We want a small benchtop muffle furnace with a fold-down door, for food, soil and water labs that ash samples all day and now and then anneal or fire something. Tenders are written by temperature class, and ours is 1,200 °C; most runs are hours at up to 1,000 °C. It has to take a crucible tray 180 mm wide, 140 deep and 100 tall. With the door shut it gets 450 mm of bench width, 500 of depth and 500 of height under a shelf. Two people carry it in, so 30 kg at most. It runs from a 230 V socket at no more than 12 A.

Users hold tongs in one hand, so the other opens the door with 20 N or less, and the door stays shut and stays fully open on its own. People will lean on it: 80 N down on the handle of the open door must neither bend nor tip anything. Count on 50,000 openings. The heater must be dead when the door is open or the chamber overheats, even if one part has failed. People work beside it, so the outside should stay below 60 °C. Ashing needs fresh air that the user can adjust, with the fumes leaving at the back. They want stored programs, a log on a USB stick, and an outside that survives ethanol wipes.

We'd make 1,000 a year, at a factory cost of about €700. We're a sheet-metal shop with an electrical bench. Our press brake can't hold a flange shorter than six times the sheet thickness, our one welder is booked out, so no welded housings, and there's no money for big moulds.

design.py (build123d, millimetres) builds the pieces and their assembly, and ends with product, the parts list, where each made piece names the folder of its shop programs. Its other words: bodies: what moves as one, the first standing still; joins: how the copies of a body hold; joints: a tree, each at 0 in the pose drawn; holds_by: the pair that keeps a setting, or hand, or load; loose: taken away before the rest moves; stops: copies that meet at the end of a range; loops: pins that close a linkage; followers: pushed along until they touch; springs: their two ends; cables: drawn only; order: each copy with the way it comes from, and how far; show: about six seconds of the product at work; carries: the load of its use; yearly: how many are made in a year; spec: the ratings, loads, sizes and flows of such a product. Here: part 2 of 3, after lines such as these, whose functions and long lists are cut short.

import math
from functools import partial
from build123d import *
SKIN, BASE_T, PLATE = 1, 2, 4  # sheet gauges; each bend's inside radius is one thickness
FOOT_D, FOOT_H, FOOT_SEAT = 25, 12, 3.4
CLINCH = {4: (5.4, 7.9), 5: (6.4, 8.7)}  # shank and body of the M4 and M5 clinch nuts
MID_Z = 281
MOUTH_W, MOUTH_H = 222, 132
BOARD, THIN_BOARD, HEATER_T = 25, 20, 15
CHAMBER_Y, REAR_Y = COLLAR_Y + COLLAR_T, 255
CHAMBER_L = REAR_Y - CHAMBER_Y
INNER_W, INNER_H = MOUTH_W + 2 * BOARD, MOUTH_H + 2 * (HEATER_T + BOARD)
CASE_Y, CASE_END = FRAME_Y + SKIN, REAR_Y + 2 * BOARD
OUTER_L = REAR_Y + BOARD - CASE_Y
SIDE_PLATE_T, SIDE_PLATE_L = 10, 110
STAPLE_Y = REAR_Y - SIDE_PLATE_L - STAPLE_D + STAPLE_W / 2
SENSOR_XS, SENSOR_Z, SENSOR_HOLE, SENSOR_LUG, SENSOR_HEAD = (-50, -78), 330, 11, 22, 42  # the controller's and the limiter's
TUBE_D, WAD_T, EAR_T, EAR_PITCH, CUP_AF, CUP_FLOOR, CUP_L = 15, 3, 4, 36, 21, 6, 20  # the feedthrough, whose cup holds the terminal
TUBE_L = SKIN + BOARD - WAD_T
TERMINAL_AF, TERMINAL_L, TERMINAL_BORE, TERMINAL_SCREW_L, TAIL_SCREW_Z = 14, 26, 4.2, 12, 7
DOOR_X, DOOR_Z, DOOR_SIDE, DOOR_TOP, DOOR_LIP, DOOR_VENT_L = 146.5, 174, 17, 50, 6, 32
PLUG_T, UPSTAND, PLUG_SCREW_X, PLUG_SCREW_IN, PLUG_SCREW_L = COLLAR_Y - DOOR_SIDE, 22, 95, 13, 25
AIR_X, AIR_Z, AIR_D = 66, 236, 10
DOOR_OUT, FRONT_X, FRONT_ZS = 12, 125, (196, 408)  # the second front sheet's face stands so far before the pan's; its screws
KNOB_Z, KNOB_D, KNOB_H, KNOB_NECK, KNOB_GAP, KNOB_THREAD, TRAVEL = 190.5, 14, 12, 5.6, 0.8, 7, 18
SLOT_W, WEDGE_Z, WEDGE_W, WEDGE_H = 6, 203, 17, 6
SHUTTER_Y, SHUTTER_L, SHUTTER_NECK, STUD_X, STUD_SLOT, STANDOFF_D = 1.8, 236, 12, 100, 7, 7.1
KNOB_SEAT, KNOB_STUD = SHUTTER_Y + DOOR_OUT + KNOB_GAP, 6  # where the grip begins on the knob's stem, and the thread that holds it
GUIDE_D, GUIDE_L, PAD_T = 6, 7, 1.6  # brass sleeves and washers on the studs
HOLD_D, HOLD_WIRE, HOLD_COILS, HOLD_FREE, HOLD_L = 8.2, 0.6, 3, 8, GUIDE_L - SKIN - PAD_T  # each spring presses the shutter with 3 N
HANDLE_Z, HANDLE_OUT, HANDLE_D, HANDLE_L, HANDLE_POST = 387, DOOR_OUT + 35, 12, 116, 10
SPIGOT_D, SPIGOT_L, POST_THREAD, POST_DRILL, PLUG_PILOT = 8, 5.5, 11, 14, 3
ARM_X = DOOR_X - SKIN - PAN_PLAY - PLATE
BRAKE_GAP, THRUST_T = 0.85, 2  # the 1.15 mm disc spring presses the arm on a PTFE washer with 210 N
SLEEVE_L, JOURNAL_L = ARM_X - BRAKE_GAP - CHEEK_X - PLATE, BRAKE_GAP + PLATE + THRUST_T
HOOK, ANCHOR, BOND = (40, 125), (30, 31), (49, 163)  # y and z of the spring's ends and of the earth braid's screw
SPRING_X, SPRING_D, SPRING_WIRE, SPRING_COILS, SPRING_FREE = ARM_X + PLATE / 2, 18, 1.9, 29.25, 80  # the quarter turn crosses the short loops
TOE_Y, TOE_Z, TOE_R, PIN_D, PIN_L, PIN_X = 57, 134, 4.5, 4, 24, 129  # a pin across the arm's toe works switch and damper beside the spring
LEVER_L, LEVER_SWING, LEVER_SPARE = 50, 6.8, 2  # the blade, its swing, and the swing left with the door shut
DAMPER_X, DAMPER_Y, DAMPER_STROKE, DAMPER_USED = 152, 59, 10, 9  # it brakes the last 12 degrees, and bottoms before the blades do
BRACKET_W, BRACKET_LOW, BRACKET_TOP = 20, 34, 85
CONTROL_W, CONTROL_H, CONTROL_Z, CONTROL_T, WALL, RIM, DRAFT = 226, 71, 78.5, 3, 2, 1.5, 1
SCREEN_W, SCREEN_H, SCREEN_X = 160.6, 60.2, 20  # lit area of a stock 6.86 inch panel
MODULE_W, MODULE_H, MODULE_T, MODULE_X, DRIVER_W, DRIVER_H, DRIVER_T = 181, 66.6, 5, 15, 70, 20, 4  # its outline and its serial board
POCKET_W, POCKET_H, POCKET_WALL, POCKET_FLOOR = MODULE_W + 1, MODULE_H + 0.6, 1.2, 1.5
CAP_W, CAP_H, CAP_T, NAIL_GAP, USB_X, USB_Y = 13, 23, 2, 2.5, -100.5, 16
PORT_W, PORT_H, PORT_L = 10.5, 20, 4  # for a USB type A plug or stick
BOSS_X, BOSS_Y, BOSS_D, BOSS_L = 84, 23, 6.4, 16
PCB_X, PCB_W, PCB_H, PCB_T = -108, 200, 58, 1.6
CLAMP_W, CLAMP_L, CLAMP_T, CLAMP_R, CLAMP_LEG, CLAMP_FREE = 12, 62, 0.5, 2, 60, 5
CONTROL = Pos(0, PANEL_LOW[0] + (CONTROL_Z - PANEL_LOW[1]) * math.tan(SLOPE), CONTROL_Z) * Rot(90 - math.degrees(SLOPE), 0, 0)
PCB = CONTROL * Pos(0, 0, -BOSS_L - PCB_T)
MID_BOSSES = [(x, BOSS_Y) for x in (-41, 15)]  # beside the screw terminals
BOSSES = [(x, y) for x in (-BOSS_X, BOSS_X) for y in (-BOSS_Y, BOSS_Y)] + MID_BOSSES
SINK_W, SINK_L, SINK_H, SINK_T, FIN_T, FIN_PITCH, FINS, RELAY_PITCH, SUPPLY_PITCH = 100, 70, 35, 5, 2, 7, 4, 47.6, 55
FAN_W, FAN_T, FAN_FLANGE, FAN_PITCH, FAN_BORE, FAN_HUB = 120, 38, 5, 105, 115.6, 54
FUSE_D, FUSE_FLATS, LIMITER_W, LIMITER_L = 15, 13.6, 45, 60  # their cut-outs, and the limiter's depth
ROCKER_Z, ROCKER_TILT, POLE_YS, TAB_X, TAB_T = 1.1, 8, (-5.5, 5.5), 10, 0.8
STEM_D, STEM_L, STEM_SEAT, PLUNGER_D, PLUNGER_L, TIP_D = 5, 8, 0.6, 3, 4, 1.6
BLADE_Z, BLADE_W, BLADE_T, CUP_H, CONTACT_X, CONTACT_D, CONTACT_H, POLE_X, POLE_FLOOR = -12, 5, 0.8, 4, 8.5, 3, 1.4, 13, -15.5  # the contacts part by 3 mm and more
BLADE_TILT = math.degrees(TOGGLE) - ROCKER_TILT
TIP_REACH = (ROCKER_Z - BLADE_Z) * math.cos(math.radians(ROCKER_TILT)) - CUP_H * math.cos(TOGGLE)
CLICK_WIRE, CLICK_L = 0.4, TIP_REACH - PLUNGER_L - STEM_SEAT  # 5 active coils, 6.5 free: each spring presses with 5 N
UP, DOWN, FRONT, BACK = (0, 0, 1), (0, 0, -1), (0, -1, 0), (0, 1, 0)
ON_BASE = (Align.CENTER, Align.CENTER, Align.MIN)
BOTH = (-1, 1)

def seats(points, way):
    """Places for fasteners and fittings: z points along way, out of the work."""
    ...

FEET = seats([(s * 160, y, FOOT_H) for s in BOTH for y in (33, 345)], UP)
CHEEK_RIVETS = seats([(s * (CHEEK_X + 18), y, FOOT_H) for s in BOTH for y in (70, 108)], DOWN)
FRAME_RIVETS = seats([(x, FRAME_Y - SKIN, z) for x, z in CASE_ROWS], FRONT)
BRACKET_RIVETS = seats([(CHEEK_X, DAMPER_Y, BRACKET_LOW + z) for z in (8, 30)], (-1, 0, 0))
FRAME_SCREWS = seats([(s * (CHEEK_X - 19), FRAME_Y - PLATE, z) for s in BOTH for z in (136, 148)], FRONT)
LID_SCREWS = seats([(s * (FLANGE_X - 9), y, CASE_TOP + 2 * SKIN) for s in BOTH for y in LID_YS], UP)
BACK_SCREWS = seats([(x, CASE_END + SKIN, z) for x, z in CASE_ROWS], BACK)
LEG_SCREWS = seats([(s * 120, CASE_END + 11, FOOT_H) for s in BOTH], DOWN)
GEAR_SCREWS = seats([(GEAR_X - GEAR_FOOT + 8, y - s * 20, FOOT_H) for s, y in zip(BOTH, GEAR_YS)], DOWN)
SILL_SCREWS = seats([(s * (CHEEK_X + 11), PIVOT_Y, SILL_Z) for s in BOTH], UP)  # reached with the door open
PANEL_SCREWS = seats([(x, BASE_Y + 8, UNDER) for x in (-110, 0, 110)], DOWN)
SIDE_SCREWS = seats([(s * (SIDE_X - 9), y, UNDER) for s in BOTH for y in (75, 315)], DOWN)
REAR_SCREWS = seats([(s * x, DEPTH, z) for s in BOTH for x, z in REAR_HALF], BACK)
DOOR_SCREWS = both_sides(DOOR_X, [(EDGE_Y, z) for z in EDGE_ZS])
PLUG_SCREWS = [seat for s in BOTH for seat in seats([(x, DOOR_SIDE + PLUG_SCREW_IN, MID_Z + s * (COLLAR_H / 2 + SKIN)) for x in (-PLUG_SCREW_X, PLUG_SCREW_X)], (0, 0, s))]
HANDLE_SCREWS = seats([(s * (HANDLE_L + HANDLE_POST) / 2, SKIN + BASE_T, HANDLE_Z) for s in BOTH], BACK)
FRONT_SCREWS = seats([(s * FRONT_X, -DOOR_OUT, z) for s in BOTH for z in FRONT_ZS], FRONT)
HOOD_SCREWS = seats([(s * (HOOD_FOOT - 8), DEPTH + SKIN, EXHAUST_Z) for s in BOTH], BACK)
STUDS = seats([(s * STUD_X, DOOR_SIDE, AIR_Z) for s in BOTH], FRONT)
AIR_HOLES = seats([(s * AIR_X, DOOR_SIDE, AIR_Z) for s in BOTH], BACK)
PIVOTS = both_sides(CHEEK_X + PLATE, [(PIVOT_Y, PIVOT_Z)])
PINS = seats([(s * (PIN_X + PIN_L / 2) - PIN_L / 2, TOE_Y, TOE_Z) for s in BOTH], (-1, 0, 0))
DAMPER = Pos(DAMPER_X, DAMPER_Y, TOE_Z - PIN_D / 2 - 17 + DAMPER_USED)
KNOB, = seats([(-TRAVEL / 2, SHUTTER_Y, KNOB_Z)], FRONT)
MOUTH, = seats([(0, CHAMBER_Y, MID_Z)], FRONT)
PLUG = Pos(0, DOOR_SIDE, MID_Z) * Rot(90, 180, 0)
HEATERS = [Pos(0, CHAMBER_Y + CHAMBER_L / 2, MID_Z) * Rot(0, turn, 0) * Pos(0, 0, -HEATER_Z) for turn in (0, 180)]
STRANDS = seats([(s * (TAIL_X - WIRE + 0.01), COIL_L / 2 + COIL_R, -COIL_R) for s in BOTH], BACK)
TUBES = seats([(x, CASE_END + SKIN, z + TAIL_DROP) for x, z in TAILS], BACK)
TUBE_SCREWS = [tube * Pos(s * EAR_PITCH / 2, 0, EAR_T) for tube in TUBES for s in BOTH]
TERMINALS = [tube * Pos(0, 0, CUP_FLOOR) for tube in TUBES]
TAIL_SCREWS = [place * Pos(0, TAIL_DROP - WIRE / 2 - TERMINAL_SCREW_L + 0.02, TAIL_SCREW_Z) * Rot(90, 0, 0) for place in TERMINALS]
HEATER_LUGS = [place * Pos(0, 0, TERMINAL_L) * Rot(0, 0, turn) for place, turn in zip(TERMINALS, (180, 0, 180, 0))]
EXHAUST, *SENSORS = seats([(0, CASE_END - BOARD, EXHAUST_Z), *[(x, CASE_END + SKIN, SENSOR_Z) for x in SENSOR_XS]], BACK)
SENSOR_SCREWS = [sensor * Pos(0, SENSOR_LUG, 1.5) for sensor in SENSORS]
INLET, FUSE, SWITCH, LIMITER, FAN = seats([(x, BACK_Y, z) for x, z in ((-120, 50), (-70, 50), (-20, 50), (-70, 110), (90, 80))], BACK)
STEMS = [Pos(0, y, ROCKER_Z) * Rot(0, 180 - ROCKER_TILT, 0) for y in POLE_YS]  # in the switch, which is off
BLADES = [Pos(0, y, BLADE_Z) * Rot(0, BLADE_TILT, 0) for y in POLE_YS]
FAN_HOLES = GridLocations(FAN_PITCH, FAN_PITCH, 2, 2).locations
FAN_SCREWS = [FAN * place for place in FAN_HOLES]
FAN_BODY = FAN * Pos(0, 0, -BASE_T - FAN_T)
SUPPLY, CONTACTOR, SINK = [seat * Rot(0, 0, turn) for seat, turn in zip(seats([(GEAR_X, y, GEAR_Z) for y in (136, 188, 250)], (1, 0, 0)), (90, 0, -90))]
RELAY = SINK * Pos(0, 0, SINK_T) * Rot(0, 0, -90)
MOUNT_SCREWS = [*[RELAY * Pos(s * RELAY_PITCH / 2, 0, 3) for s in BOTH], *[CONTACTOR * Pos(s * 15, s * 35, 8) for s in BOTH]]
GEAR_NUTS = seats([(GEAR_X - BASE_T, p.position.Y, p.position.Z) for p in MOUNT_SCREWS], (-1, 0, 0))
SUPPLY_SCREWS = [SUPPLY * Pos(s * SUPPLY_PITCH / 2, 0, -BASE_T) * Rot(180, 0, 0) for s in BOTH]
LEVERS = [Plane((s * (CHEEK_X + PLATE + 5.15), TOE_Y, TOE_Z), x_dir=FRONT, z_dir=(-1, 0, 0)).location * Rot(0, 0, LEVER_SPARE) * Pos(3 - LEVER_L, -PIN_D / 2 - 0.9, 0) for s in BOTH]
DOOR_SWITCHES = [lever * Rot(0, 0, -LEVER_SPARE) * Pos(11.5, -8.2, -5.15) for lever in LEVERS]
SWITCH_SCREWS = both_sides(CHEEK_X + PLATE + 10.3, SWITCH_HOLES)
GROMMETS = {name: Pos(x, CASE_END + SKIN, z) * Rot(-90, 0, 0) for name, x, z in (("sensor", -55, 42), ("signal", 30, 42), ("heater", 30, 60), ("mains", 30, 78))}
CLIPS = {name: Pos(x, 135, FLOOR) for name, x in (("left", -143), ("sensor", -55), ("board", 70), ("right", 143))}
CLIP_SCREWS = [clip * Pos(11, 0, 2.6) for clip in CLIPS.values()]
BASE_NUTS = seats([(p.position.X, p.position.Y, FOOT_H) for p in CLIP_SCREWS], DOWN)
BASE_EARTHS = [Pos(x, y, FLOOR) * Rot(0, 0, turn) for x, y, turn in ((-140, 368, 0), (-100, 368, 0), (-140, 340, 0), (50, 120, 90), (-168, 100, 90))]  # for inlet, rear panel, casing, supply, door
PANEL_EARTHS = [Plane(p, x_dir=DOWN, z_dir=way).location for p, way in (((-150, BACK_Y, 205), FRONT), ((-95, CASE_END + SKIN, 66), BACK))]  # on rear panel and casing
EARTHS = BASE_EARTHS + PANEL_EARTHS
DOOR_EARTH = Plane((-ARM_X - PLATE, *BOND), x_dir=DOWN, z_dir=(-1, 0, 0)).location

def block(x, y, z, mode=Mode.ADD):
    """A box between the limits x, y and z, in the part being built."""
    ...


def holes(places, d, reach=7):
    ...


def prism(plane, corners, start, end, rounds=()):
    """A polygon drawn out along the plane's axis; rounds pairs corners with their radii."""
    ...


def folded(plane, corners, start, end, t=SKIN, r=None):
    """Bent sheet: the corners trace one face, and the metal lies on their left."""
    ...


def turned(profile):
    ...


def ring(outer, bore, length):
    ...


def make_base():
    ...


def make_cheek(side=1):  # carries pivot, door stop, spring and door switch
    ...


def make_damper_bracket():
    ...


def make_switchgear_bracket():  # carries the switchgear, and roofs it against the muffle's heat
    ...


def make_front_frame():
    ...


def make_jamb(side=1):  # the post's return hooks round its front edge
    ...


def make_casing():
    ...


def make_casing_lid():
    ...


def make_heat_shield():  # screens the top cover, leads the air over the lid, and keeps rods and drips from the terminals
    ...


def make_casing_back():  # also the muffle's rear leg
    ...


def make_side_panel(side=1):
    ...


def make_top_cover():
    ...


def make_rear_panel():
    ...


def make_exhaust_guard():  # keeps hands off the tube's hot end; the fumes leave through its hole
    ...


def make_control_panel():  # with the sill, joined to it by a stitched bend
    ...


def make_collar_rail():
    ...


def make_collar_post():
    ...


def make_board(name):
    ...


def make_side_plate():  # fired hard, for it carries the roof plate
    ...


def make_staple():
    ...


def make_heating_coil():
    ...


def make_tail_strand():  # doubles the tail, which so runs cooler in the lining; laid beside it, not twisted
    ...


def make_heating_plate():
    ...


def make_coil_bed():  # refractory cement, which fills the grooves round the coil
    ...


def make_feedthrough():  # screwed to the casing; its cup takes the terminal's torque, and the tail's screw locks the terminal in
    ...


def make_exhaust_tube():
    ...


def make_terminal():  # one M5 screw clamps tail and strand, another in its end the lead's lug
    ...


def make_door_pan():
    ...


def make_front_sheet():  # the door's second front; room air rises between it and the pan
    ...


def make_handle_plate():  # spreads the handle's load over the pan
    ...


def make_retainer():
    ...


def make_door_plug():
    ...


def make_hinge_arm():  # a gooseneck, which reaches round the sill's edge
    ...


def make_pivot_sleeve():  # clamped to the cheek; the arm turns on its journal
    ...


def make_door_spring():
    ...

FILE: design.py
def make_shutter():
    x, web, back = -TRAVEL / 2, WEDGE_Z + WEDGE_H + 5, DOOR_SIDE - SKIN
    with BuildPart() as shutter:
        add(folded(Plane.YZ, [(SHUTTER_Y + SKIN, KNOB_Z), (SHUTTER_Y + SKIN, web), (back, web), (back, AIR_Z)], x - SHUTTER_NECK / 2, x + SHUTTER_NECK / 2))  # a narrow neck slows the heat's way to the knob
        block((x - SHUTTER_L / 2, x + SHUTTER_L / 2), (back - SKIN, back), (AIR_Z - 10, AIR_Z + 10))
        block((x - 28, x + 28), (SHUTTER_Y, SHUTTER_Y + SKIN), (KNOB_Z - 10, web - 3))
        with BuildSketch(Plane.XZ.offset(-back)):
            with Locations([(s * STUD_X + x, AIR_Z) for s in BOTH]):
                SlotOverall(TRAVEL + GUIDE_D + 2, STUD_SLOT)
        extrude(amount=SKIN, mode=Mode.SUBTRACT)
        holes([Pos(-TRAVEL, 0, 0) * p for p in AIR_HOLES], AIR_D + 2)
        holes([KNOB], STANDOFF_D)
    return shutter.part


def make_shutter_spring():
    return ring(HOLD_D, HOLD_D - 2 * HOLD_WIRE, HOLD_L)


def make_knob():  # the stem; its M4 threads are set with thread lock
    neck, end = KNOB_NECK / 2, KNOB_SEAT + KNOB_STUD
    return turned([(0, -KNOB_THREAD), (1.5, -KNOB_THREAD), (2, 0.5 - KNOB_THREAD), (2, -1.5), (1.5, -1.5), (1.5, 0), (neck, 0),
                   (neck, KNOB_SEAT), (2, KNOB_SEAT), (2, end - 0.5), (1.5, end), (0, end)])


def make_knob_grip():  # keeps the stem's heat from the fingers
    with BuildPart() as grip:
        Cylinder(KNOB_D / 2, KNOB_H, align=ON_BASE)
        fillet(grip.edges().group_by(Axis.Z)[-1], 2)
        holes([Location()], 4, KNOB_THREAD)
        holes([Location()], 3.3, KNOB_THREAD + 2)
    return grip.part


def make_handle_bar():
    r, pin, end = HANDLE_D / 2, SPIGOT_D / 2 - 0.04, HANDLE_L / 2
    half = [(0, end + SPIGOT_L), (pin - 0.5, end + SPIGOT_L), (pin, end + SPIGOT_L - 0.5), (pin, end), (r - 0.3, end), (r, end - 0.3)]
    return turned(half + [(u, -v) for u, v in half[::-1]])


def make_handle_post():  # the bar's axis is z; the foot lies toward +y
    with BuildPart() as post:
        with BuildSketch():
            Circle(HANDLE_D / 2)
            Rectangle(HANDLE_D, HANDLE_OUT, align=(Align.CENTER, Align.MIN))
        extrude(amount=-HANDLE_POST)
        holes([Location()], SPIGOT_D, SPIGOT_L + 0.5)
        holes(seats([(0, HANDLE_OUT, -HANDLE_POST / 2)], BACK), 5, POST_THREAD)
        holes(seats([(0, HANDLE_OUT, -HANDLE_POST / 2)], BACK), 4.2, POST_DRILL)
    return post.part


# ---------------------------------------------------------------- controller

def make_controller_housing():
    floor = WALL - MODULE_T - POCKET_FLOOR
    with BuildPart() as housing:
        with BuildSketch():
            RectangleRounded(CONTROL_W, CONTROL_H, RIM)
        extrude(amount=CONTROL_T, taper=DRAFT)
        with BuildSketch():
            with Locations((MODULE_X, 0)):
                RectangleRounded(POCKET_W + 2 * POCKET_WALL, POCKET_H + 2 * POCKET_WALL, RIM)
        extrude(amount=floor, taper=DRAFT)
        with BuildSketch():
            with Locations((USB_X, USB_Y)):
                RectangleRounded(PORT_W + 3, PORT_H + 3, WALL)
        extrude(amount=WALL - PORT_L)
        for x, y in BOSSES:  # cored down to the wall that each stands on
            with Locations((x, y, -BOSS_L)):
                Cone(BOSS_D / 2 - 0.3, BOSS_D / 2, BOSS_L, align=ON_BASE)
                Cone(1.25, 1.1, BOSS_L + (floor if x > MODULE_X - POCKET_W / 2 else 0), align=ON_BASE, mode=Mode.SUBTRACT)
        with BuildSketch(Plane.XY.offset(CONTROL_T)):
            Rectangle(CONTROL_W - 2 * RIM, CONTROL_H - 2 * RIM)
        extrude(amount=WALL - CONTROL_T, mode=Mode.SUBTRACT)
        with BuildSketch(Plane.XY.offset(WALL)):
            with Locations((MODULE_X, 0)):
                RectangleRounded(POCKET_W, POCKET_H, 0.5)
        extrude(amount=-MODULE_T, taper=DRAFT, mode=Mode.SUBTRACT)
        with BuildSketch(Plane.XY.offset(WALL)):
            with Locations((USB_X, USB_Y)):
                RectangleRounded(PORT_W, PORT_H, 1)
        extrude(amount=-PORT_L, taper=DRAFT, mode=Mode.SUBTRACT)
        with BuildSketch(Plane.XY.offset(floor)):  # for the display's serial board
            with Locations((MODULE_X, 0)):
                RectangleRounded(DRIVER_W + 3, DRIVER_H + 3, 2)
        extrude(amount=POCKET_FLOOR, mode=Mode.SUBTRACT)
    return housing.part


def make_fascia():
    with BuildPart() as fascia:
        with BuildSketch():
            RectangleRounded(CONTROL_W - 2 * RIM - 0.6, CONTROL_H - 2 * RIM - 0.6, 0.5)
            with Locations((USB_X, USB_Y - NAIL_GAP / 2)):
                RectangleRounded(CAP_W + 1, CAP_H + 1 + NAIL_GAP, 1.5, mode=Mode.SUBTRACT)
        extrude(amount=CONTROL_T - WALL)
    return fascia.part


def make_usb_cap():
    with BuildPart() as cap:
        with BuildSketch():
            RectangleRounded(CAP_W, CAP_H, 1)
        extrude(amount=CAP_T)
        chamfer(cap.edges().group_by(Axis.Z)[-1], 0.5)
        block((-CAP_W, CAP_W), (-CAP_H, -PORT_H / 2 - 0.2), (0, CAP_T / 2), Mode.SUBTRACT)  # a nail hooks under this lip
        with BuildSketch():  # squeezed in the port
            RectangleRounded(PORT_W + 0.2, PORT_H + 0.2, 1.1)
            RectangleRounded(PORT_W - 1.4, PORT_H - 1.4, 0.5, mode=Mode.SUBTRACT)
        extrude(amount=1 - PORT_L)
    return cap.part


def make_controller_board():
    with BuildPart() as pcb:
        with BuildSketch():
            with Locations((PCB_X + PCB_W / 2, 0)):
                Rectangle(PCB_W, PCB_H)
            with Locations(BOSSES):
                Circle(1.6, mode=Mode.SUBTRACT)
        extrude(amount=PCB_T)
    return pcb.part


def make_controller_clamp():  # a leaf spring, whose legs press on the back of the control panel
    leg = math.radians(CLAMP_LEG)
    y, reach = CLAMP_L / 2, CLAMP_T * (1 - math.cos(leg)) + PCB_T + BOSS_L - SKIN
    tip = y + reach / math.tan(leg)
    with BuildPart() as clamp:
        add(folded(Plane.YZ, [(-tip, reach), (-y, 0), (y, 0), (tip, reach)], -CLAMP_W / 2, CLAMP_W / 2, CLAMP_T, CLAMP_R))
        holes([Pos(0, s * BOSS_Y, 0) for s in BOTH], 3.4)
    return clamp.part


def make_heat_sink():  # the relay lies on it in thermal paste
    with BuildPart() as sink:
        Box(SINK_W, SINK_L, SINK_T, align=ON_BASE)
        with Locations([(s * ((SINK_W - FIN_T) / 2 - k * FIN_PITCH), 0) for s in BOTH for k in range(FINS)]):
            Box(FIN_T, SINK_L, SINK_H, align=ON_BASE)
        holes([Pos(0, s * RELAY_PITCH / 2, 0) for s in BOTH], 4.5)
    return sink.part


# ---------------------------------------------------------------- bought parts

def make_screw(d, length, head, high, drive=None):
    """Button or pan head; drive is a hexagon socket's width, else a cross recess."""
    tip = 0.8 * d if d % 1 else 0.12 * d
    with BuildPart() as screw:
        add(turned([(0, -length), (d / 2 - min(tip, 0.4 * d), -length), (d / 2, tip - length), (d / 2, 0), (head / 2, 0), (head / 2, high), (0, high)]))
        fillet(screw.edges().group_by(Axis.Z)[-1], high * (0.85 if drive else 0.5))
        with BuildSketch(Plane.XY.offset(high)):
            if drive:
                RegularPolygon(drive / 2, 6, major_radius=False)
            else:
                Rectangle(d, d / 5)
                Rectangle(d / 5, d)
        extrude(amount=-high / 2, mode=Mode.SUBTRACT)
    return screw.part


def make_nut(d, flats, high, collar=0):
    with BuildPart() as nut:
        with BuildSketch():
            RegularPolygon(flats / 2, 6, major_radius=False)
        extrude(amount=high)
        Cylinder(0.47 * flats, high + collar, align=ON_BASE)
        holes([Location()], d, 10)
    return nut.part


def make_terminal_screw():
    with BuildPart() as screw:
        with BuildSketch():
            RegularPolygon(4, 6, major_radius=False)
        extrude(amount=3.5)
        add(turned([(0, -TERMINAL_SCREW_L), (1.9, -TERMINAL_SCREW_L), (2.5, 0.6 - TERMINAL_SCREW_L), (2.5, 0), (0, 0)]))
    return screw.part


def make_rivet(grip):
    with BuildPart() as rivet:
        add(turned([(0, -grip - 4), (2.1, -grip - 4), (2.9, -grip - 1.6), (2.9, -grip), (2, -grip), (2, 0), (4.2, 0), (4.2, 1.7), (0, 1.7)]))
        fillet(rivet.edges().group_by(Axis.Z)[-1], 1.5)
        holes([Pos(0, 0, 1.7)], 2.4, 1)
    return rivet.part


def make_stud(length):
    return turned([(0, 0), (2, 0), (2, length - 0.5), (1.55, length), (0, length)])


def make_clinch_nut(d):
    shank, body = CLINCH[d]
    return turned([(d / 2, -0.9), (shank / 2, -0.9), (shank / 2, 0), (body / 2, 0), (body / 2, 2), (d / 2, 2)])


def make_disc_spring():  # DIN 2093 C 20, unloaded
    return turned([(10, 0), (10, 0.5), (5.1, 1.15), (5.1, 0.65)])


def make_grommet():
    return turned([(4, 2), (4, -3), (8, -3), (8, -1), (6, -1), (6, 0), (8, 0), (8, 2)])


def make_cable_clip():
    with BuildPart() as clip:
        block((0, 16), (-5, 5), (0, 2.6))
        with Locations(*seats([(0, 0, 4.2)], BACK)):
            Cylinder(4.2, 10)
            Cylinder(3, 10, mode=Mode.SUBTRACT)
        holes([Pos(11, 0, 0)], 4.4)
    return clip.part


def make_foot_washer():  # moulded into the foot
    return turned([(2.65, -FOOT_SEAT), (6.3, -FOOT_SEAT), (6.3, 1 - FOOT_SEAT), (2.65, 1 - FOOT_SEAT)])


def make_foot():
    with BuildPart() as foot:
        add(turned([(2.65, 0), (FOOT_D / 2, 0), (FOOT_D / 2 - 2, -FOOT_H), (5.5, -FOOT_H), (5.5, -FOOT_SEAT), (2.65, -FOOT_SEAT)]))
        fillet(foot.edges().group_by(Axis.Z)[0].sort_by(SortBy.RADIUS)[-1], 1.26)
        add(make_foot_washer(), mode=Mode.SUBTRACT)
    return foot.part


def make_thermocouple():  # its head stands off the hot casing
    with BuildPart() as sensor:
        add(turned([(0, -72), (5, -72), (5, SENSOR_HEAD - 14), (11, SENSOR_HEAD - 14), (11, SENSOR_HEAD), (0, SENSOR_HEAD)]))
        block((-8, 8), (-8, SENSOR_LUG + 6), (0, 1.5))
        holes([Pos(0, SENSOR_LUG, 0)], 4.5)
    return sensor.part


def make_spring_pin():
    with BuildPart() as pin:
        with Locations((0, 0, -PIN_L / 2)):
            Cylinder(PIN_D / 2, PIN_L)
            chamfer(pin.edges().filter_by(GeomType.CIRCLE), 0.75, 0.4)
            Cylinder(PIN_D / 2 - 0.8, PIN_L, mode=Mode.SUBTRACT)
        block((-0.24, 0.24), (-PIN_D, 0), (-PIN_L, 0), Mode.SUBTRACT)
    return pin.part


def make_damper():
    return turned([(0, -52), (5, -52), (5, -47.2), (6, -47.2), (6, -3), (5, -3), (5, 0), (1.7, 0), (1.7, -18.4), (0, -18.4)])


def make_damper_rod():
    return turned([(0, -6.4), (1.6, -6.4), (1.6, 13), (4.5, 13), (4.5, 15.8), (3.3, 17), (0, 17)])


def make_display():
    with BuildPart() as module:
        block((-MODULE_W / 2, MODULE_W / 2), (-MODULE_H / 2, MODULE_H / 2), (-MODULE_T, 0))
        block((-DRIVER_W / 2, DRIVER_W / 2), (-DRIVER_H / 2, DRIVER_H / 2), (-MODULE_T - DRIVER_T, -MODULE_T))
        with Locations((SCREEN_X - MODULE_X, 0)):
            Box(SCREEN_W, SCREEN_H, MODULE_T, mode=Mode.SUBTRACT)
    return module.part


def make_relay():
    with BuildPart() as relay:
        Box(60, 45, 23, align=ON_BASE)
        for s in BOTH:
            block((s * 18.8, s * 30), (-5, 5), (3, 23), Mode.SUBTRACT)
            for y in (-12.7, 12.7):  # terminal wells
                block((s * 18.8, s * 30), (y - 5.5, y + 5.5), (17, 23), Mode.SUBTRACT)
        holes([Pos(s * RELAY_PITCH / 2, 0, 0) for s in BOTH], 4.5)
    return relay.part


def make_contactor():
    with BuildPart() as contactor:
        for y, z in ((80, 8), (58, 51), (35, 73)):
            Box(45, y, z, align=ON_BASE)
        holes([Pos(s * 15, s * 35, 4) for s in BOTH], 4.5)
    return contactor.part


def make_power_supply():
    with BuildPart() as supply:
        Box(78, 51, 28, align=ON_BASE)
        block((25, 39), (-25.5, 25.5), (17, 28), Mode.SUBTRACT)
        holes([Pos(s * SUPPLY_PITCH / 2, 0, 0) for s in BOTH], 3, 2.6)
    return supply.part


def make_fan_frame():
    with BuildPart() as frame:
        with BuildSketch(Plane.XY, Plane.XY.offset(FAN_T - FAN_FLANGE)):
            RectangleRounded(FAN_W, FAN_W, 6)
        extrude(amount=FAN_FLANGE)
        Cylinder(FAN_W / 2 - 0.2, FAN_T, align=ON_BASE)
        holes([Location()], FAN_BORE, FAN_T)
        Cylinder(FAN_HUB / 2, 4.5, align=ON_BASE)
        with PolarLocations(0, 2, angular_range=180):
            Box(FAN_BORE + 1, 4.6, 4.5, align=ON_BASE)
        holes(FAN_HOLES, 4.3, FAN_T)
    return frame.part


def make_fan_rotor():
    with BuildPart() as rotor:
        with Locations((0, 0, 21)):
            Cylinder(FAN_HUB / 2, 32)
            with PolarLocations(38, 5):
                Box(32, 1.5, 38, rotation=(40, 0, 0))
    return rotor.part


def snap_in(w, h, depth, rim_w, rim_h):
    """Body of a panel part, with the wedges that snap behind the base's wall."""
    with BuildPart() as body:
        Box(rim_w, rim_h, 2.2, align=ON_BASE)
        block((-w / 2, w / 2), (-h / 2, h / 2), (-depth, 0))
        for s in BOTH:
            add(prism(Plane.XZ, [(s * w / 2, -BASE_T), (s * (w / 2 + 0.75), -BASE_T - 0.2), (s * w / 2, -11)], -2.5, 2.5))
    return body.part


def make_inlet():  # IEC 60320 C20
    with BuildPart() as inlet:
        add(snap_in(32.1, 24.5, 22, 35, 27))
        block((-14.5, 14.5), (-10.5, 10.5), (-17, 3), Mode.SUBTRACT)
        with Locations((-6.5, 4, -15.5), (6.5, 4, -15.5), (0, -4, -15.5)):
            Box(5, 2, 29)
    return inlet.part


def make_limiter():
    with BuildPart() as limiter:
        Box(LIMITER_W - 0.6, LIMITER_W - 0.6, LIMITER_L, align=(Align.CENTER, Align.CENTER, Align.MAX))
        Box(48, 48, 5, align=ON_BASE)
        block((-19, 19), (-19, 5), (4.5, 5), Mode.SUBTRACT)
        with Locations([(x, 15, 5) for x in (-15, -5, 5, 15)]):  # keys for setting and reset
            Box(7, 6, 2)
    return limiter.part


def make_limiter_clamp():  # ratchets along the case, up to the back of the wall
    with BuildPart() as clamp:
        with BuildSketch(Plane.XY.offset(-BASE_T)):
            RectangleRounded(LIMITER_W + 5, LIMITER_W + 5, 2)
            Rectangle(LIMITER_W - 0.6, LIMITER_W - 0.6, mode=Mode.SUBTRACT)
        extrude(amount=-12)
    return clamp.part


def make_fuse_holder():
    with BuildPart() as holder:
        add(turned([(0, -42), (5, -42), (7.35, -11), (8.1, -BASE_T - 0.2), (7.35, -BASE_T), (7.35, 0), (9, 0), (9, 3), (6.5, 3), (6.5, 9), (0, 9)]))
        block((-7, 7), (-0.6, 0.6), (7.5, 9), Mode.SUBTRACT)
        for s in BOTH:
            block((-9, 9), (s * (FUSE_FLATS / 2 - 0.1), s * 9), (-42, 0), Mode.SUBTRACT)
    return holder.part


def make_switch_housing():
    with BuildPart() as housing:
        add(snap_in(30.1, 21.9, 17, 32, 25))
        block((-14, 14), (-10.25, 10.25), (-5.7, 3), Mode.SUBTRACT)
        for y, off in zip(POLE_YS, BLADES):  # a cell for each pole
            strip, on = (y - BLADE_W / 2, y + BLADE_W / 2), off * Rot(0, -2 * BLADE_TILT, 0)
            rest = (off * Pos(CONTACT_X + CONTACT_D / 2, 0, TAB_T / 4)).position
            near, far = [(on * Pos(CONTACT_X + s * CONTACT_D / 2, 0, CONTACT_H)).position for s in BOTH]
            block((-POLE_X, POLE_X), (strip[0] - 0.3, strip[1] + 0.3), (POLE_FLOOR, 0), Mode.SUBTRACT)
            block((-TAB_T / 2, TAB_T / 2), strip, (POLE_FLOOR, BLADE_Z))  # the blade rocks on the middle tab's round edge
            with Locations(*seats([(0, y, BLADE_Z)], BACK)):
                Cylinder(TAB_T / 2, BLADE_W)
            block((rest.X - 1, rest.X + 0.5), strip, (POLE_FLOOR, rest.Z))  # off, it lies on this rib; on, against the outer tab's contact
            add(prism(Plane.XZ, [(near.X, near.Z), (far.X, far.Z), (POLE_X, far.Z), (POLE_X, far.Z + TAB_T), (near.X, far.Z + TAB_T)], *strip))
        with Locations([(x, y, -21.5) for x in (0, TAB_X) for y in POLE_YS]):
            Box(TAB_T, 6.3, 9)
        holes(seats([(0, 0, ROCKER_Z)], BACK), 1.3, 10.7)
    return housing.part


def make_switch_rocker():
    with BuildPart() as rocker:
        add(prism(Plane.XZ, [(0, 2.5), (-13, 0.7), (-12.5, -2.5), (12.8, 1), (12.3, 6)], -10, 10))
        with Locations(*seats([(0, 0, ROCKER_Z)], BACK)):
            Cylinder(0.6, 21.2)
        with Locations(*STEMS):  # each guides a plunger and seats its spring
            Cylinder(STEM_D / 2, STEM_L, align=ON_BASE)
            with Locations((0, 0, STEM_SEAT)):
                Cylinder(PLUNGER_D / 2 + 0.1, STEM_L, align=ON_BASE, mode=Mode.SUBTRACT)
    return rocker.part


def make_switch_spring():
    return ring(PLUNGER_D, PLUNGER_D - 2 * CLICK_WIRE, CLICK_L)


def make_switch_plunger():  # about its greased ball tip
    with BuildPart() as plunger:
        add(turned([(0, -PLUNGER_L), (PLUNGER_D / 2, -PLUNGER_L), (PLUNGER_D / 2, -1.5), (TIP_D / 3, -1.2), (TIP_D / 3, 0), (0, 0)]))
        Sphere(TIP_D / 2)
    return plunger.part


def make_contact_blade():  # about the edge that it rocks on; the plunger's tip sits in its cup
    with BuildPart() as blade:
        block((-2, CONTACT_X + CONTACT_D / 2), (-BLADE_W / 2, BLADE_W / 2), (TAB_T / 4, TAB_T / 4 + BLADE_T))
        with Locations((0, 0, BLADE_T)):
            Cylinder(PLUNGER_D / 2, CUP_H - BLADE_T + 0.2, align=ON_BASE)
            with Locations((CONTACT_X, 0)):
                Cylinder(CONTACT_D / 2 - 0.2, CONTACT_H - BLADE_T, align=ON_BASE)
        with Locations((0, 0, CUP_H)):
            Sphere(TIP_D / 2 + 0.02, mode=Mode.SUBTRACT)
            Cylinder(TIP_D / 2 + 0.02, TIP_D, align=ON_BASE, mode=Mode.SUBTRACT)
        holes(seats([(0, 0, 0)], BACK), TAB_T + 0.04)
    return blade.part


def make_door_switch():
    with BuildPart() as body:
        Box(27.8, 15.9, 10.3, align=ON_BASE)
        for z in (0, 7.9):
            block((-13, -10), (7, 9.15), (z, z + 2.4))
        holes([Pos(-11.5, 8.2, 5.15)], 1.6, 4.15)
        block((-9.25, -8.75), (-15.95, 0), (2.75, 7.55))
        for y in (-1.5, 4.5):
            block((0, 21.9), (y - 0.25, y + 0.25), (2.75, 7.55))
        holes([Pos(s * 11.1, -s * 5.15, 5) for s in BOTH], 3.1)
    return body.part


def make_door_switch_lever():  # about its hinge
    with BuildPart() as lever:
        Cylinder(0.7, 8.1)
        block((0, LEVER_L), (0.4, 0.9), (-2.2, 2.2))
    return lever.part


def make_lug(d):
    with BuildPart() as lug:
        Cylinder(d, 1.6, align=ON_BASE)
        block((0, 8), (-2, 2), (0, 1.6))
        with Locations(*seats([(7, 0, 2.1)], (1, 0, 0))):
            add(ring(4.2, 2.6, 7))
        holes([Location()], d + 0.3)
    return lug.part


SHEET_SCREWS = {"Lid screw": LID_SCREWS, "Back screw": BACK_SCREWS, "Leg screw": LEG_SCREWS, "Gear screw": GEAR_SCREWS, "Panel screw": PANEL_SCREWS,
                "Side screw": SIDE_SCREWS, "Rear screw": REAR_SCREWS, "Sensor screw": SENSOR_SCREWS, "Tube screw": TUBE_SCREWS, "Guard screw": HOOD_SCREWS}
TURNS = [Pos(0, 0, MID_Z) * Rot(0, turn, 0) for turn in (180, 0)]  # left and right, or floor and roof
SPRINGS = [Plane((s * SPRING_X, *ANCHOR), z_dir=(0, HOOK[0] - ANCHOR[0], HOOK[1] - ANCHOR[1])).location for s in BOTH]

if __name__ == "__main__":
    sheet_screw, small_screw = make_screw(4.2, 9.5, 8, 3.49), make_screw(2.9, 9.5, 5.5, 2.41)
    clinch_nut, heater, coil, bed = make_clinch_nut(4), make_heating_plate(), make_heating_coil(), make_coil_bed()
    outer_y, inner_y = CASE_Y + OUTER_L / 2, CHAMBER_Y + CHAMBER_L / 2
    assembly = Compound(children=[
        Location() * make_base(),  # Base-1
        Location() * make_cheek(-1),  # Left cheek-1
        Location() * make_cheek(),  # Right cheek-1
        Location() * make_damper_bracket(),  # Damper bracket-1
        Location() * make_switchgear_bracket(),  # Switchgear bracket-1
        Location() * make_front_frame(),  # Front frame-1
        Location() * make_jamb(-1),  # Left jamb-1
        Location() * make_jamb(),  # Right jamb-1
        Location() * make_casing(),  # Casing-1
        Location() * make_casing_lid(),  # Casing lid-1
        Location() * make_heat_shield(),  # Heat shield-1
        Location() * make_casing_back(),  # Casing back-1
        Location() * make_side_panel(-1),  # Left side panel-1
        Location() * make_side_panel(),  # Right side panel-1
        Location() * make_top_cover(),  # Top cover-1
        Location() * make_rear_panel(),  # Rear panel-1
        Location() * make_exhaust_guard(),  # Exhaust guard-1
        Location() * make_control_panel(),  # Control panel-1
        *[MOUTH * Rot(0, 0, turn) * make_collar_rail() for turn in (180, 0)],  # Collar rail
        *[MOUTH * Rot(0, 0, turn) * make_collar_post() for turn in (180, 0)],  # Collar post
        *[turn * Pos(0, outer_y, (INNER_H + THIN_BOARD) / 2) * make_board("outer_slab") for turn in TURNS],  # Outer slab
        *[turn * Pos((INNER_W + BOARD) / 2, outer_y, 0) * make_board("outer_side") for turn in TURNS],  # Outer side
        *[turn * Pos(0, inner_y, (INNER_H - BOARD) / 2) * make_board("inner_slab") for turn in TURNS],  # Inner slab
        *[turn * Pos((MOUTH_W + BOARD) / 2, inner_y, 0) * make_board("inner_side") for turn in TURNS],  # Inner side
        *[turn * Pos((MOUTH_W - SIDE_PLATE_T) / 2, REAR_Y - SIDE_PLATE_L / 2, 0) * make_side_plate() for turn in TURNS],  # Side plate
        *[turn * Pos(MOUTH_W / 2 - SIDE_PLATE_T - 1.5, STAPLE_Y, 0) * make_staple() for turn in TURNS],  # Staple
        Pos(0, REAR_Y + BOARD / 2, MID_Z) * make_board("inner_rear"),  # Inner rear-1
        Pos(0, CASE_END - BOARD / 2, MID_Z) * make_board("outer_rear"),  # Outer rear-1
        *[place * heater for place in HEATERS],  # Heating plate
        *[place * coil for place in HEATERS],  # Heating coil
        *[place * bed for place in HEATERS],  # Coil bed
        *[place * seat * make_tail_strand() for place in HEATERS for seat in STRANDS],  # Tail strand
        *[place * Pos(0, 0, -TUBE_L - WAD_T) * ring(TUBE_D, TERMINAL_BORE, WAD_T) for place in TUBES],  # Wadding
        *[place * make_feedthrough() for place in TUBES],  # Feedthrough
        *[place * make_terminal() for place in TERMINALS],  # Terminal
        *[place * make_lug(5) for place in HEATER_LUGS],  # Lead lug
        *[place * Pos(0, 0, 1.6) * ring(9.2, 5.1, 1.2) for place in HEATER_LUGS],  # Lock washer
        *[place * make_terminal_screw() for place in TAIL_SCREWS + [lug * Pos(0, 0, 2.8) for lug in HEATER_LUGS]],  # Terminal screw
        EXHAUST * make_exhaust_tube(),  # Exhaust tube-1
        Location() * make_door_pan(),  # Door pan-1
        Location() * make_front_sheet(),  # Front sheet-1
        *[place * Pos(0, 0, -DOOR_OUT - SKIN) * ring(STANDOFF_D, 4, DOOR_OUT) for place in FRONT_SCREWS],  # Front standoff
        Location() * make_retainer(),  # Retainer-1
        PLUG * make_door_plug(),  # Door plug-1
        *[Pos(x, 0, 0) * make_hinge_arm() for x in (-ARM_X - PLATE, ARM_X)],  # Hinge arm
        *[place * make_pivot_sleeve() for place in PIVOTS],  # Pivot sleeve
        *[place * Pos(0, 0, SLEEVE_L + BRAKE_GAP) * Rot(180, 0, 0) * make_disc_spring() for place in PIVOTS],  # Disc spring
        *[place * Pos(0, 0, SLEEVE_L + JOURNAL_L - THRUST_T) * ring(20, 10.5, THRUST_T) for place in PIVOTS],  # Thrust washer
        *[place * Pos(0, 0, SLEEVE_L + JOURNAL_L) * ring(18, 6.4, 1.6) for place in PIVOTS],  # Pivot washer
        *[place * Pos(0, 0, SLEEVE_L + JOURNAL_L + 1.6) * make_screw(6, 35, 10.5, 3.3, 4) for place in PIVOTS],  # Pivot screw
        *[place * Pos(0, 0, -PLATE) * Rot(180, 0, 0) * make_nut(6, 10, 5.2, 1.8) for place in PIVOTS],  # Pivot nut
        *[place * make_door_spring() for place in SPRINGS],  # Door spring
        *[place * make_spring_pin() for place in PINS],  # Arm pin
        DAMPER * make_damper(),  # Damper-1
        DAMPER * Pos(0, 0, -DAMPER_USED) * make_damper_rod(),  # Damper rod-1
        *[Pos(DAMPER_X, DAMPER_Y, z) * make_nut(12, 14, 2) for z in (BRACKET_TOP, BRACKET_TOP - PLATE - 2)],  # Damper nut
        Location() * make_shutter(),  # Shutter-1
        KNOB * make_knob(),  # Knob-1
        KNOB * Pos(0, 0, KNOB_SEAT) * make_knob_grip(),  # Knob grip-1
        KNOB * Rot(180, 0, 0) * ring(STANDOFF_D, 4, 8),  # Knob standoff-1
        *[place * make_stud(15) for place in STUDS],  # Shutter stud
        *[place * Pos(0, 0, SKIN) * ring(GUIDE_D, 4.2, GUIDE_L) for place in STUDS],  # Shutter sleeve
        *[place * Pos(0, 0, 2 * SKIN) * ring(12, 6.4, PAD_T) for place in STUDS],  # Shutter washer
        *[place * Pos(0, 0, 2 * SKIN + PAD_T) * make_shutter_spring() for place in STUDS],  # Shutter spring
        *[place * Pos(0, 0, SKIN + GUIDE_L) * ring(9, 4.3, 0.8) for place in STUDS],  # Stud washer
        *[place * Pos(0, 0, SKIN + GUIDE_L + 0.8) * make_nut(4, 7, 3.2, 1) for place in STUDS],  # Shutter nut

        Pos(0, -HANDLE_OUT, HANDLE_Z) * Rot(0, 90, 0) * make_handle_bar(),  # Handle bar-1
        *[Pos(s * HANDLE_L / 2, -HANDLE_OUT, HANDLE_Z) * Rot(0, -s * 90, 0) * make_handle_post() for s in BOTH],  # Handle post
        *[place * make_screw(5, 10, 9.5, 2.75, 3) for place in HANDLE_SCREWS],  # Handle screw, thread lock
        Pos(0, SKIN, HANDLE_Z) * Rot(-90, 0, 0) * make_handle_plate(),  # Handle plate-1
        *[place * make_screw(4.2, PLUG_SCREW_L, 8, 3.49) for place in PLUG_SCREWS],  # Plug screw
        *[place * make_screw(4, 8, 7.6, 2.2, 2.5) for place in DOOR_SCREWS + FRONT_SCREWS],  # Door screw, thread lock
        *[place * Pos(0, 0, ARM_X - SKIN - DOOR_X) * Rot(180, 0, 0) * clinch_nut for place in DOOR_SCREWS],  # Door nut
        *[place * make_rivet(BASE_T + PLATE) for place in CHEEK_RIVETS],  # Cheek rivet
        *[place * make_rivet(2 * PLATE) for place in BRACKET_RIVETS],  # Bracket rivet
        *[place * make_rivet(3) for place in FRAME_RIVETS],  # Frame rivet
        *[place * make_screw(4, 8, 7.6, 2.2, 2.5) for place in FRAME_SCREWS + SILL_SCREWS],  # Frame screw
        *[place * Pos(0, 0, -PLATE - SKIN) * Rot(180, 0, 0) * clinch_nut for place in FRAME_SCREWS],  # Frame nut
        CONTROL * make_controller_housing(),  # Controller housing-1
        CONTROL * Pos(MODULE_X, 0, WALL) * make_display(),  # Display-1
        CONTROL * Pos(SCREEN_X, 0, WALL - MODULE_T / 2) * Box(SCREEN_W, SCREEN_H, MODULE_T / 2 - 0.4, align=ON_BASE),  # Display glass-1
        CONTROL * Pos(0, 0, WALL) * make_fascia(),  # Fascia-1
        CONTROL * Pos(USB_X, USB_Y, WALL) * make_usb_cap(),  # USB cap-1
        PCB * make_controller_board(),  # Controller board-1
        *[PCB * Pos(s * BOSS_X, 0, -CLAMP_T) * make_controller_clamp() for s in BOTH],  # Controller clamp
        *[PCB * Pos(*boss, 0 if boss in MID_BOSSES else -CLAMP_T) * Rot(180, 0, 0) * small_screw for boss in BOSSES],  # Controller screw
        SINK * make_heat_sink(),  # Heat sink-1
        RELAY * make_relay(),  # Solid state relay-1
        CONTACTOR * make_contactor(),  # Contactor-1
        *[place * make_screw(4, 12, 8, 3.1) for place in MOUNT_SCREWS],  # Mount screw, thread lock
        *[place * clinch_nut for place in BASE_NUTS + GEAR_NUTS],  # Base nut
        *[place * make_cable_clip() for place in CLIPS.values()],  # Cable clip
        *[place * ring(9, 4.3, 0.8) for place in CLIP_SCREWS],  # Clip washer
        *[place * Pos(0, 0, 0.8) * make_screw(4, 8, 8, 3.1) for place in CLIP_SCREWS],  # Clip screw
        *[place * make_grommet() for place in GROMMETS.values()],  # Grommet
        SUPPLY * make_power_supply(),  # Power supply-1
        *[place * make_screw(3, 4, 5.6, 2.4) for place in SUPPLY_SCREWS],  # Supply screw
        FAN_BODY * make_fan_frame(),  # Fan frame-1
        FAN_BODY * make_fan_rotor(),  # Fan rotor-1
        *[place * make_screw(4, 16, 8, 3.1) for place in FAN_SCREWS],  # Fan screw
        *[place * Pos(0, 0, -BASE_T - FAN_FLANGE) * Rot(180, 0, 0) * make_nut(4, 7, 3.2, 1.8) for place in FAN_SCREWS],  # Fan nut
        LIMITER * make_limiter(),  # Temperature limiter-1
        LIMITER * make_limiter_clamp(),  # Limiter clamp-1
        INLET * make_inlet(),  # Mains inlet-1
        FUSE * make_fuse_holder(),  # Fuse holder-1
        SWITCH * make_switch_housing(),  # Mains switch-1
        SWITCH * make_switch_rocker(),  # Switch rocker-1
        *[SWITCH * stem * Pos(0, 0, STEM_SEAT) * make_switch_spring() for stem in STEMS],  # Switch spring
        *[SWITCH * stem * Pos(0, 0, TIP_REACH) * make_switch_plunger() for stem in STEMS],  # Switch plunger
        *[SWITCH * place * make_contact_blade() for place in BLADES],  # Contact blade
        *[place * Pos(0, 0, -sheet) * make_stud(10) for places, sheet in ((BASE_EARTHS, BASE_T), (PANEL_EARTHS, SKIN)) for place in places],  # Earth stud
        *[place * make_lug(4) for place in EARTHS + [DOOR_EARTH]],  # Earth lug
        DOOR_EARTH * Pos(0, 0, 1.6) * ring(7.6, 4.1, 0.9),  # Earth washer-1
        DOOR_EARTH * Pos(0, 0, 2.5) * make_screw(4, 8, 7.6, 2.2, 2.5),  # Earth screw-1
        *[place * Pos(0, 0, 1.6) * make_nut(4, 7, 3.2, 1) for place in EARTHS],  # Earth nut
        *[place * make_door_switch() for place in DOOR_SWITCHES],  # Door switch
        *[place * make_door_switch_lever() for place in LEVERS],  # Door switch lever
        *[place * make_screw(3, 20, 5.6, 2.4) for place in SWITCH_SCREWS],  # Switch screw
        *[place * Pos(0, 0, -10.3 - PLATE) * Rot(180, 0, 0) * make_nut(3, 5.5, 2.4, 1.6) for place in SWITCH_SCREWS],  # Switch nut
        *[place * make_thermocouple() for place in SENSORS],  # Thermocouple
        *[place * make_foot() for place in FEET],  # Foot
        *[place * make_foot_washer() for place in FEET],  # Foot washer
        *[place * Pos(0, 0, -FOOT_SEAT) * Rot(180, 0, 0) * make_screw(5, 8, 9.5, 3.7) for place in FEET],  # Foot screw
        *[place * Pos(0, 0, BASE_T) * make_clinch_nut(5) for place in FEET],  # Foot nut
        *[place * sheet_screw for places in SHEET_SCREWS.values() for place in places],  # Sheet screw
    ])


def made(folder, material, finish):
    return {"folder": folder, "material": material, "finish": finish}


def unit(name, material, finish, grams, **more):
    return {"bought": name, "material": material, "finish": finish, "grams": grams, **more}


def thread(d, pitch, length, x=0):
    return {"male": False, "d": d, "pitch": pitch, "from": [x, 0, 0], "to": [x, 0, length]}


def copies(name, *numbers):
    return [f"{name}-{k}" for k in numbers]


def every(name, count):
    return copies(name, *range(1, count + 1))


def screws(kind, part=slice(None)):
    """The copies of the sheet screw that do one job."""
    kinds = [name for name, places in SHEET_SCREWS.items() for _ in places]
    return [f"Sheet screw-{k + 1}" for k, name in enumerate(kinds) if name == kind][part]


def put(names, way=None, travel=40, **more):
    return {"put": [names] if isinstance(names, str) else names, **({"from": list(way), "travel": travel} if way else {}), **more}


def pair(name, count, travel=40, inward=1):
    """The left half of the copies comes from the left, the right half from the right."""
    names = every(name, count)
    return [put(names[:count // 2], (-inward, 0, 0), travel), put(names[count // 2:], (inward, 0, 0), travel)]


def hinge(k, side):
    """The steps that put door switch, pivot and arm on a cheek."""
    out, back = (side, 0, 0), (-side, 0, 0)
    pivot = [f"Pivot sleeve-{k}", f"Disc spring-{k}", f"@arm {k}", f"Thrust washer-{k}", f"Pivot washer-{k}", f"Pivot screw-{k}"]
    return [put([f"Door switch-{k}", f"Door switch lever-{k}"], out), put(copies("Switch screw", 2 * k - 1, 2 * k), out), put(copies("Switch nut", 2 * k - 1, 2 * k), back),
            *[put(copy, out) for copy in pivot], put(f"Pivot nut-{k}", back)]


def at(place, x=0, y=0, z=0):
    return [round(v, 2) for v in (place * Pos(x, y, z)).position]


def along(place, x=0, y=0, z=1):
    return [round(v, 4) for v in (place * Pos(x, y, z)).position - place.position]


def pin(place, x, y, z, way=UP):
    """An electric terminal: where it lies, and the way its lead leaves."""
    return at(place, x, y, z), along(place, *way)


def lead(colour, d, start, end, *via, on_door=0):
    """via: free points, or points with their direction; the first on_door points move with the door."""
    stops = [start, *[stop if len(stop) == 2 else (stop, None) for stop in via], (end[0], -Vector(end[1]))]
    ways = [way or (Vector(stops[k + 1][0]) - Vector(stops[k - 1][0])).normalized() for k, (_, way) in enumerate(stops)]
    return {"d": d, "finish": f"{colour} rubber", "through": [["door" if k < on_door else "frame", list(p), [round(v, 3) for v in ways[k]]] for k, (p, _) in enumerate(stops)]}


def through(place, angle, way=1, rise=0):
    """Both ends of a lead's run in a grommet or clip, rearward or forward; angle is its place in the bundle."""
    middle = place.position + Vector(0, 0, rise) + Vector(1.9, 0, 0).rotate(Axis.Y, angle)
    return [(at(Pos(middle), y=s * way * 6), (0, way, 0)) for s in BOTH]
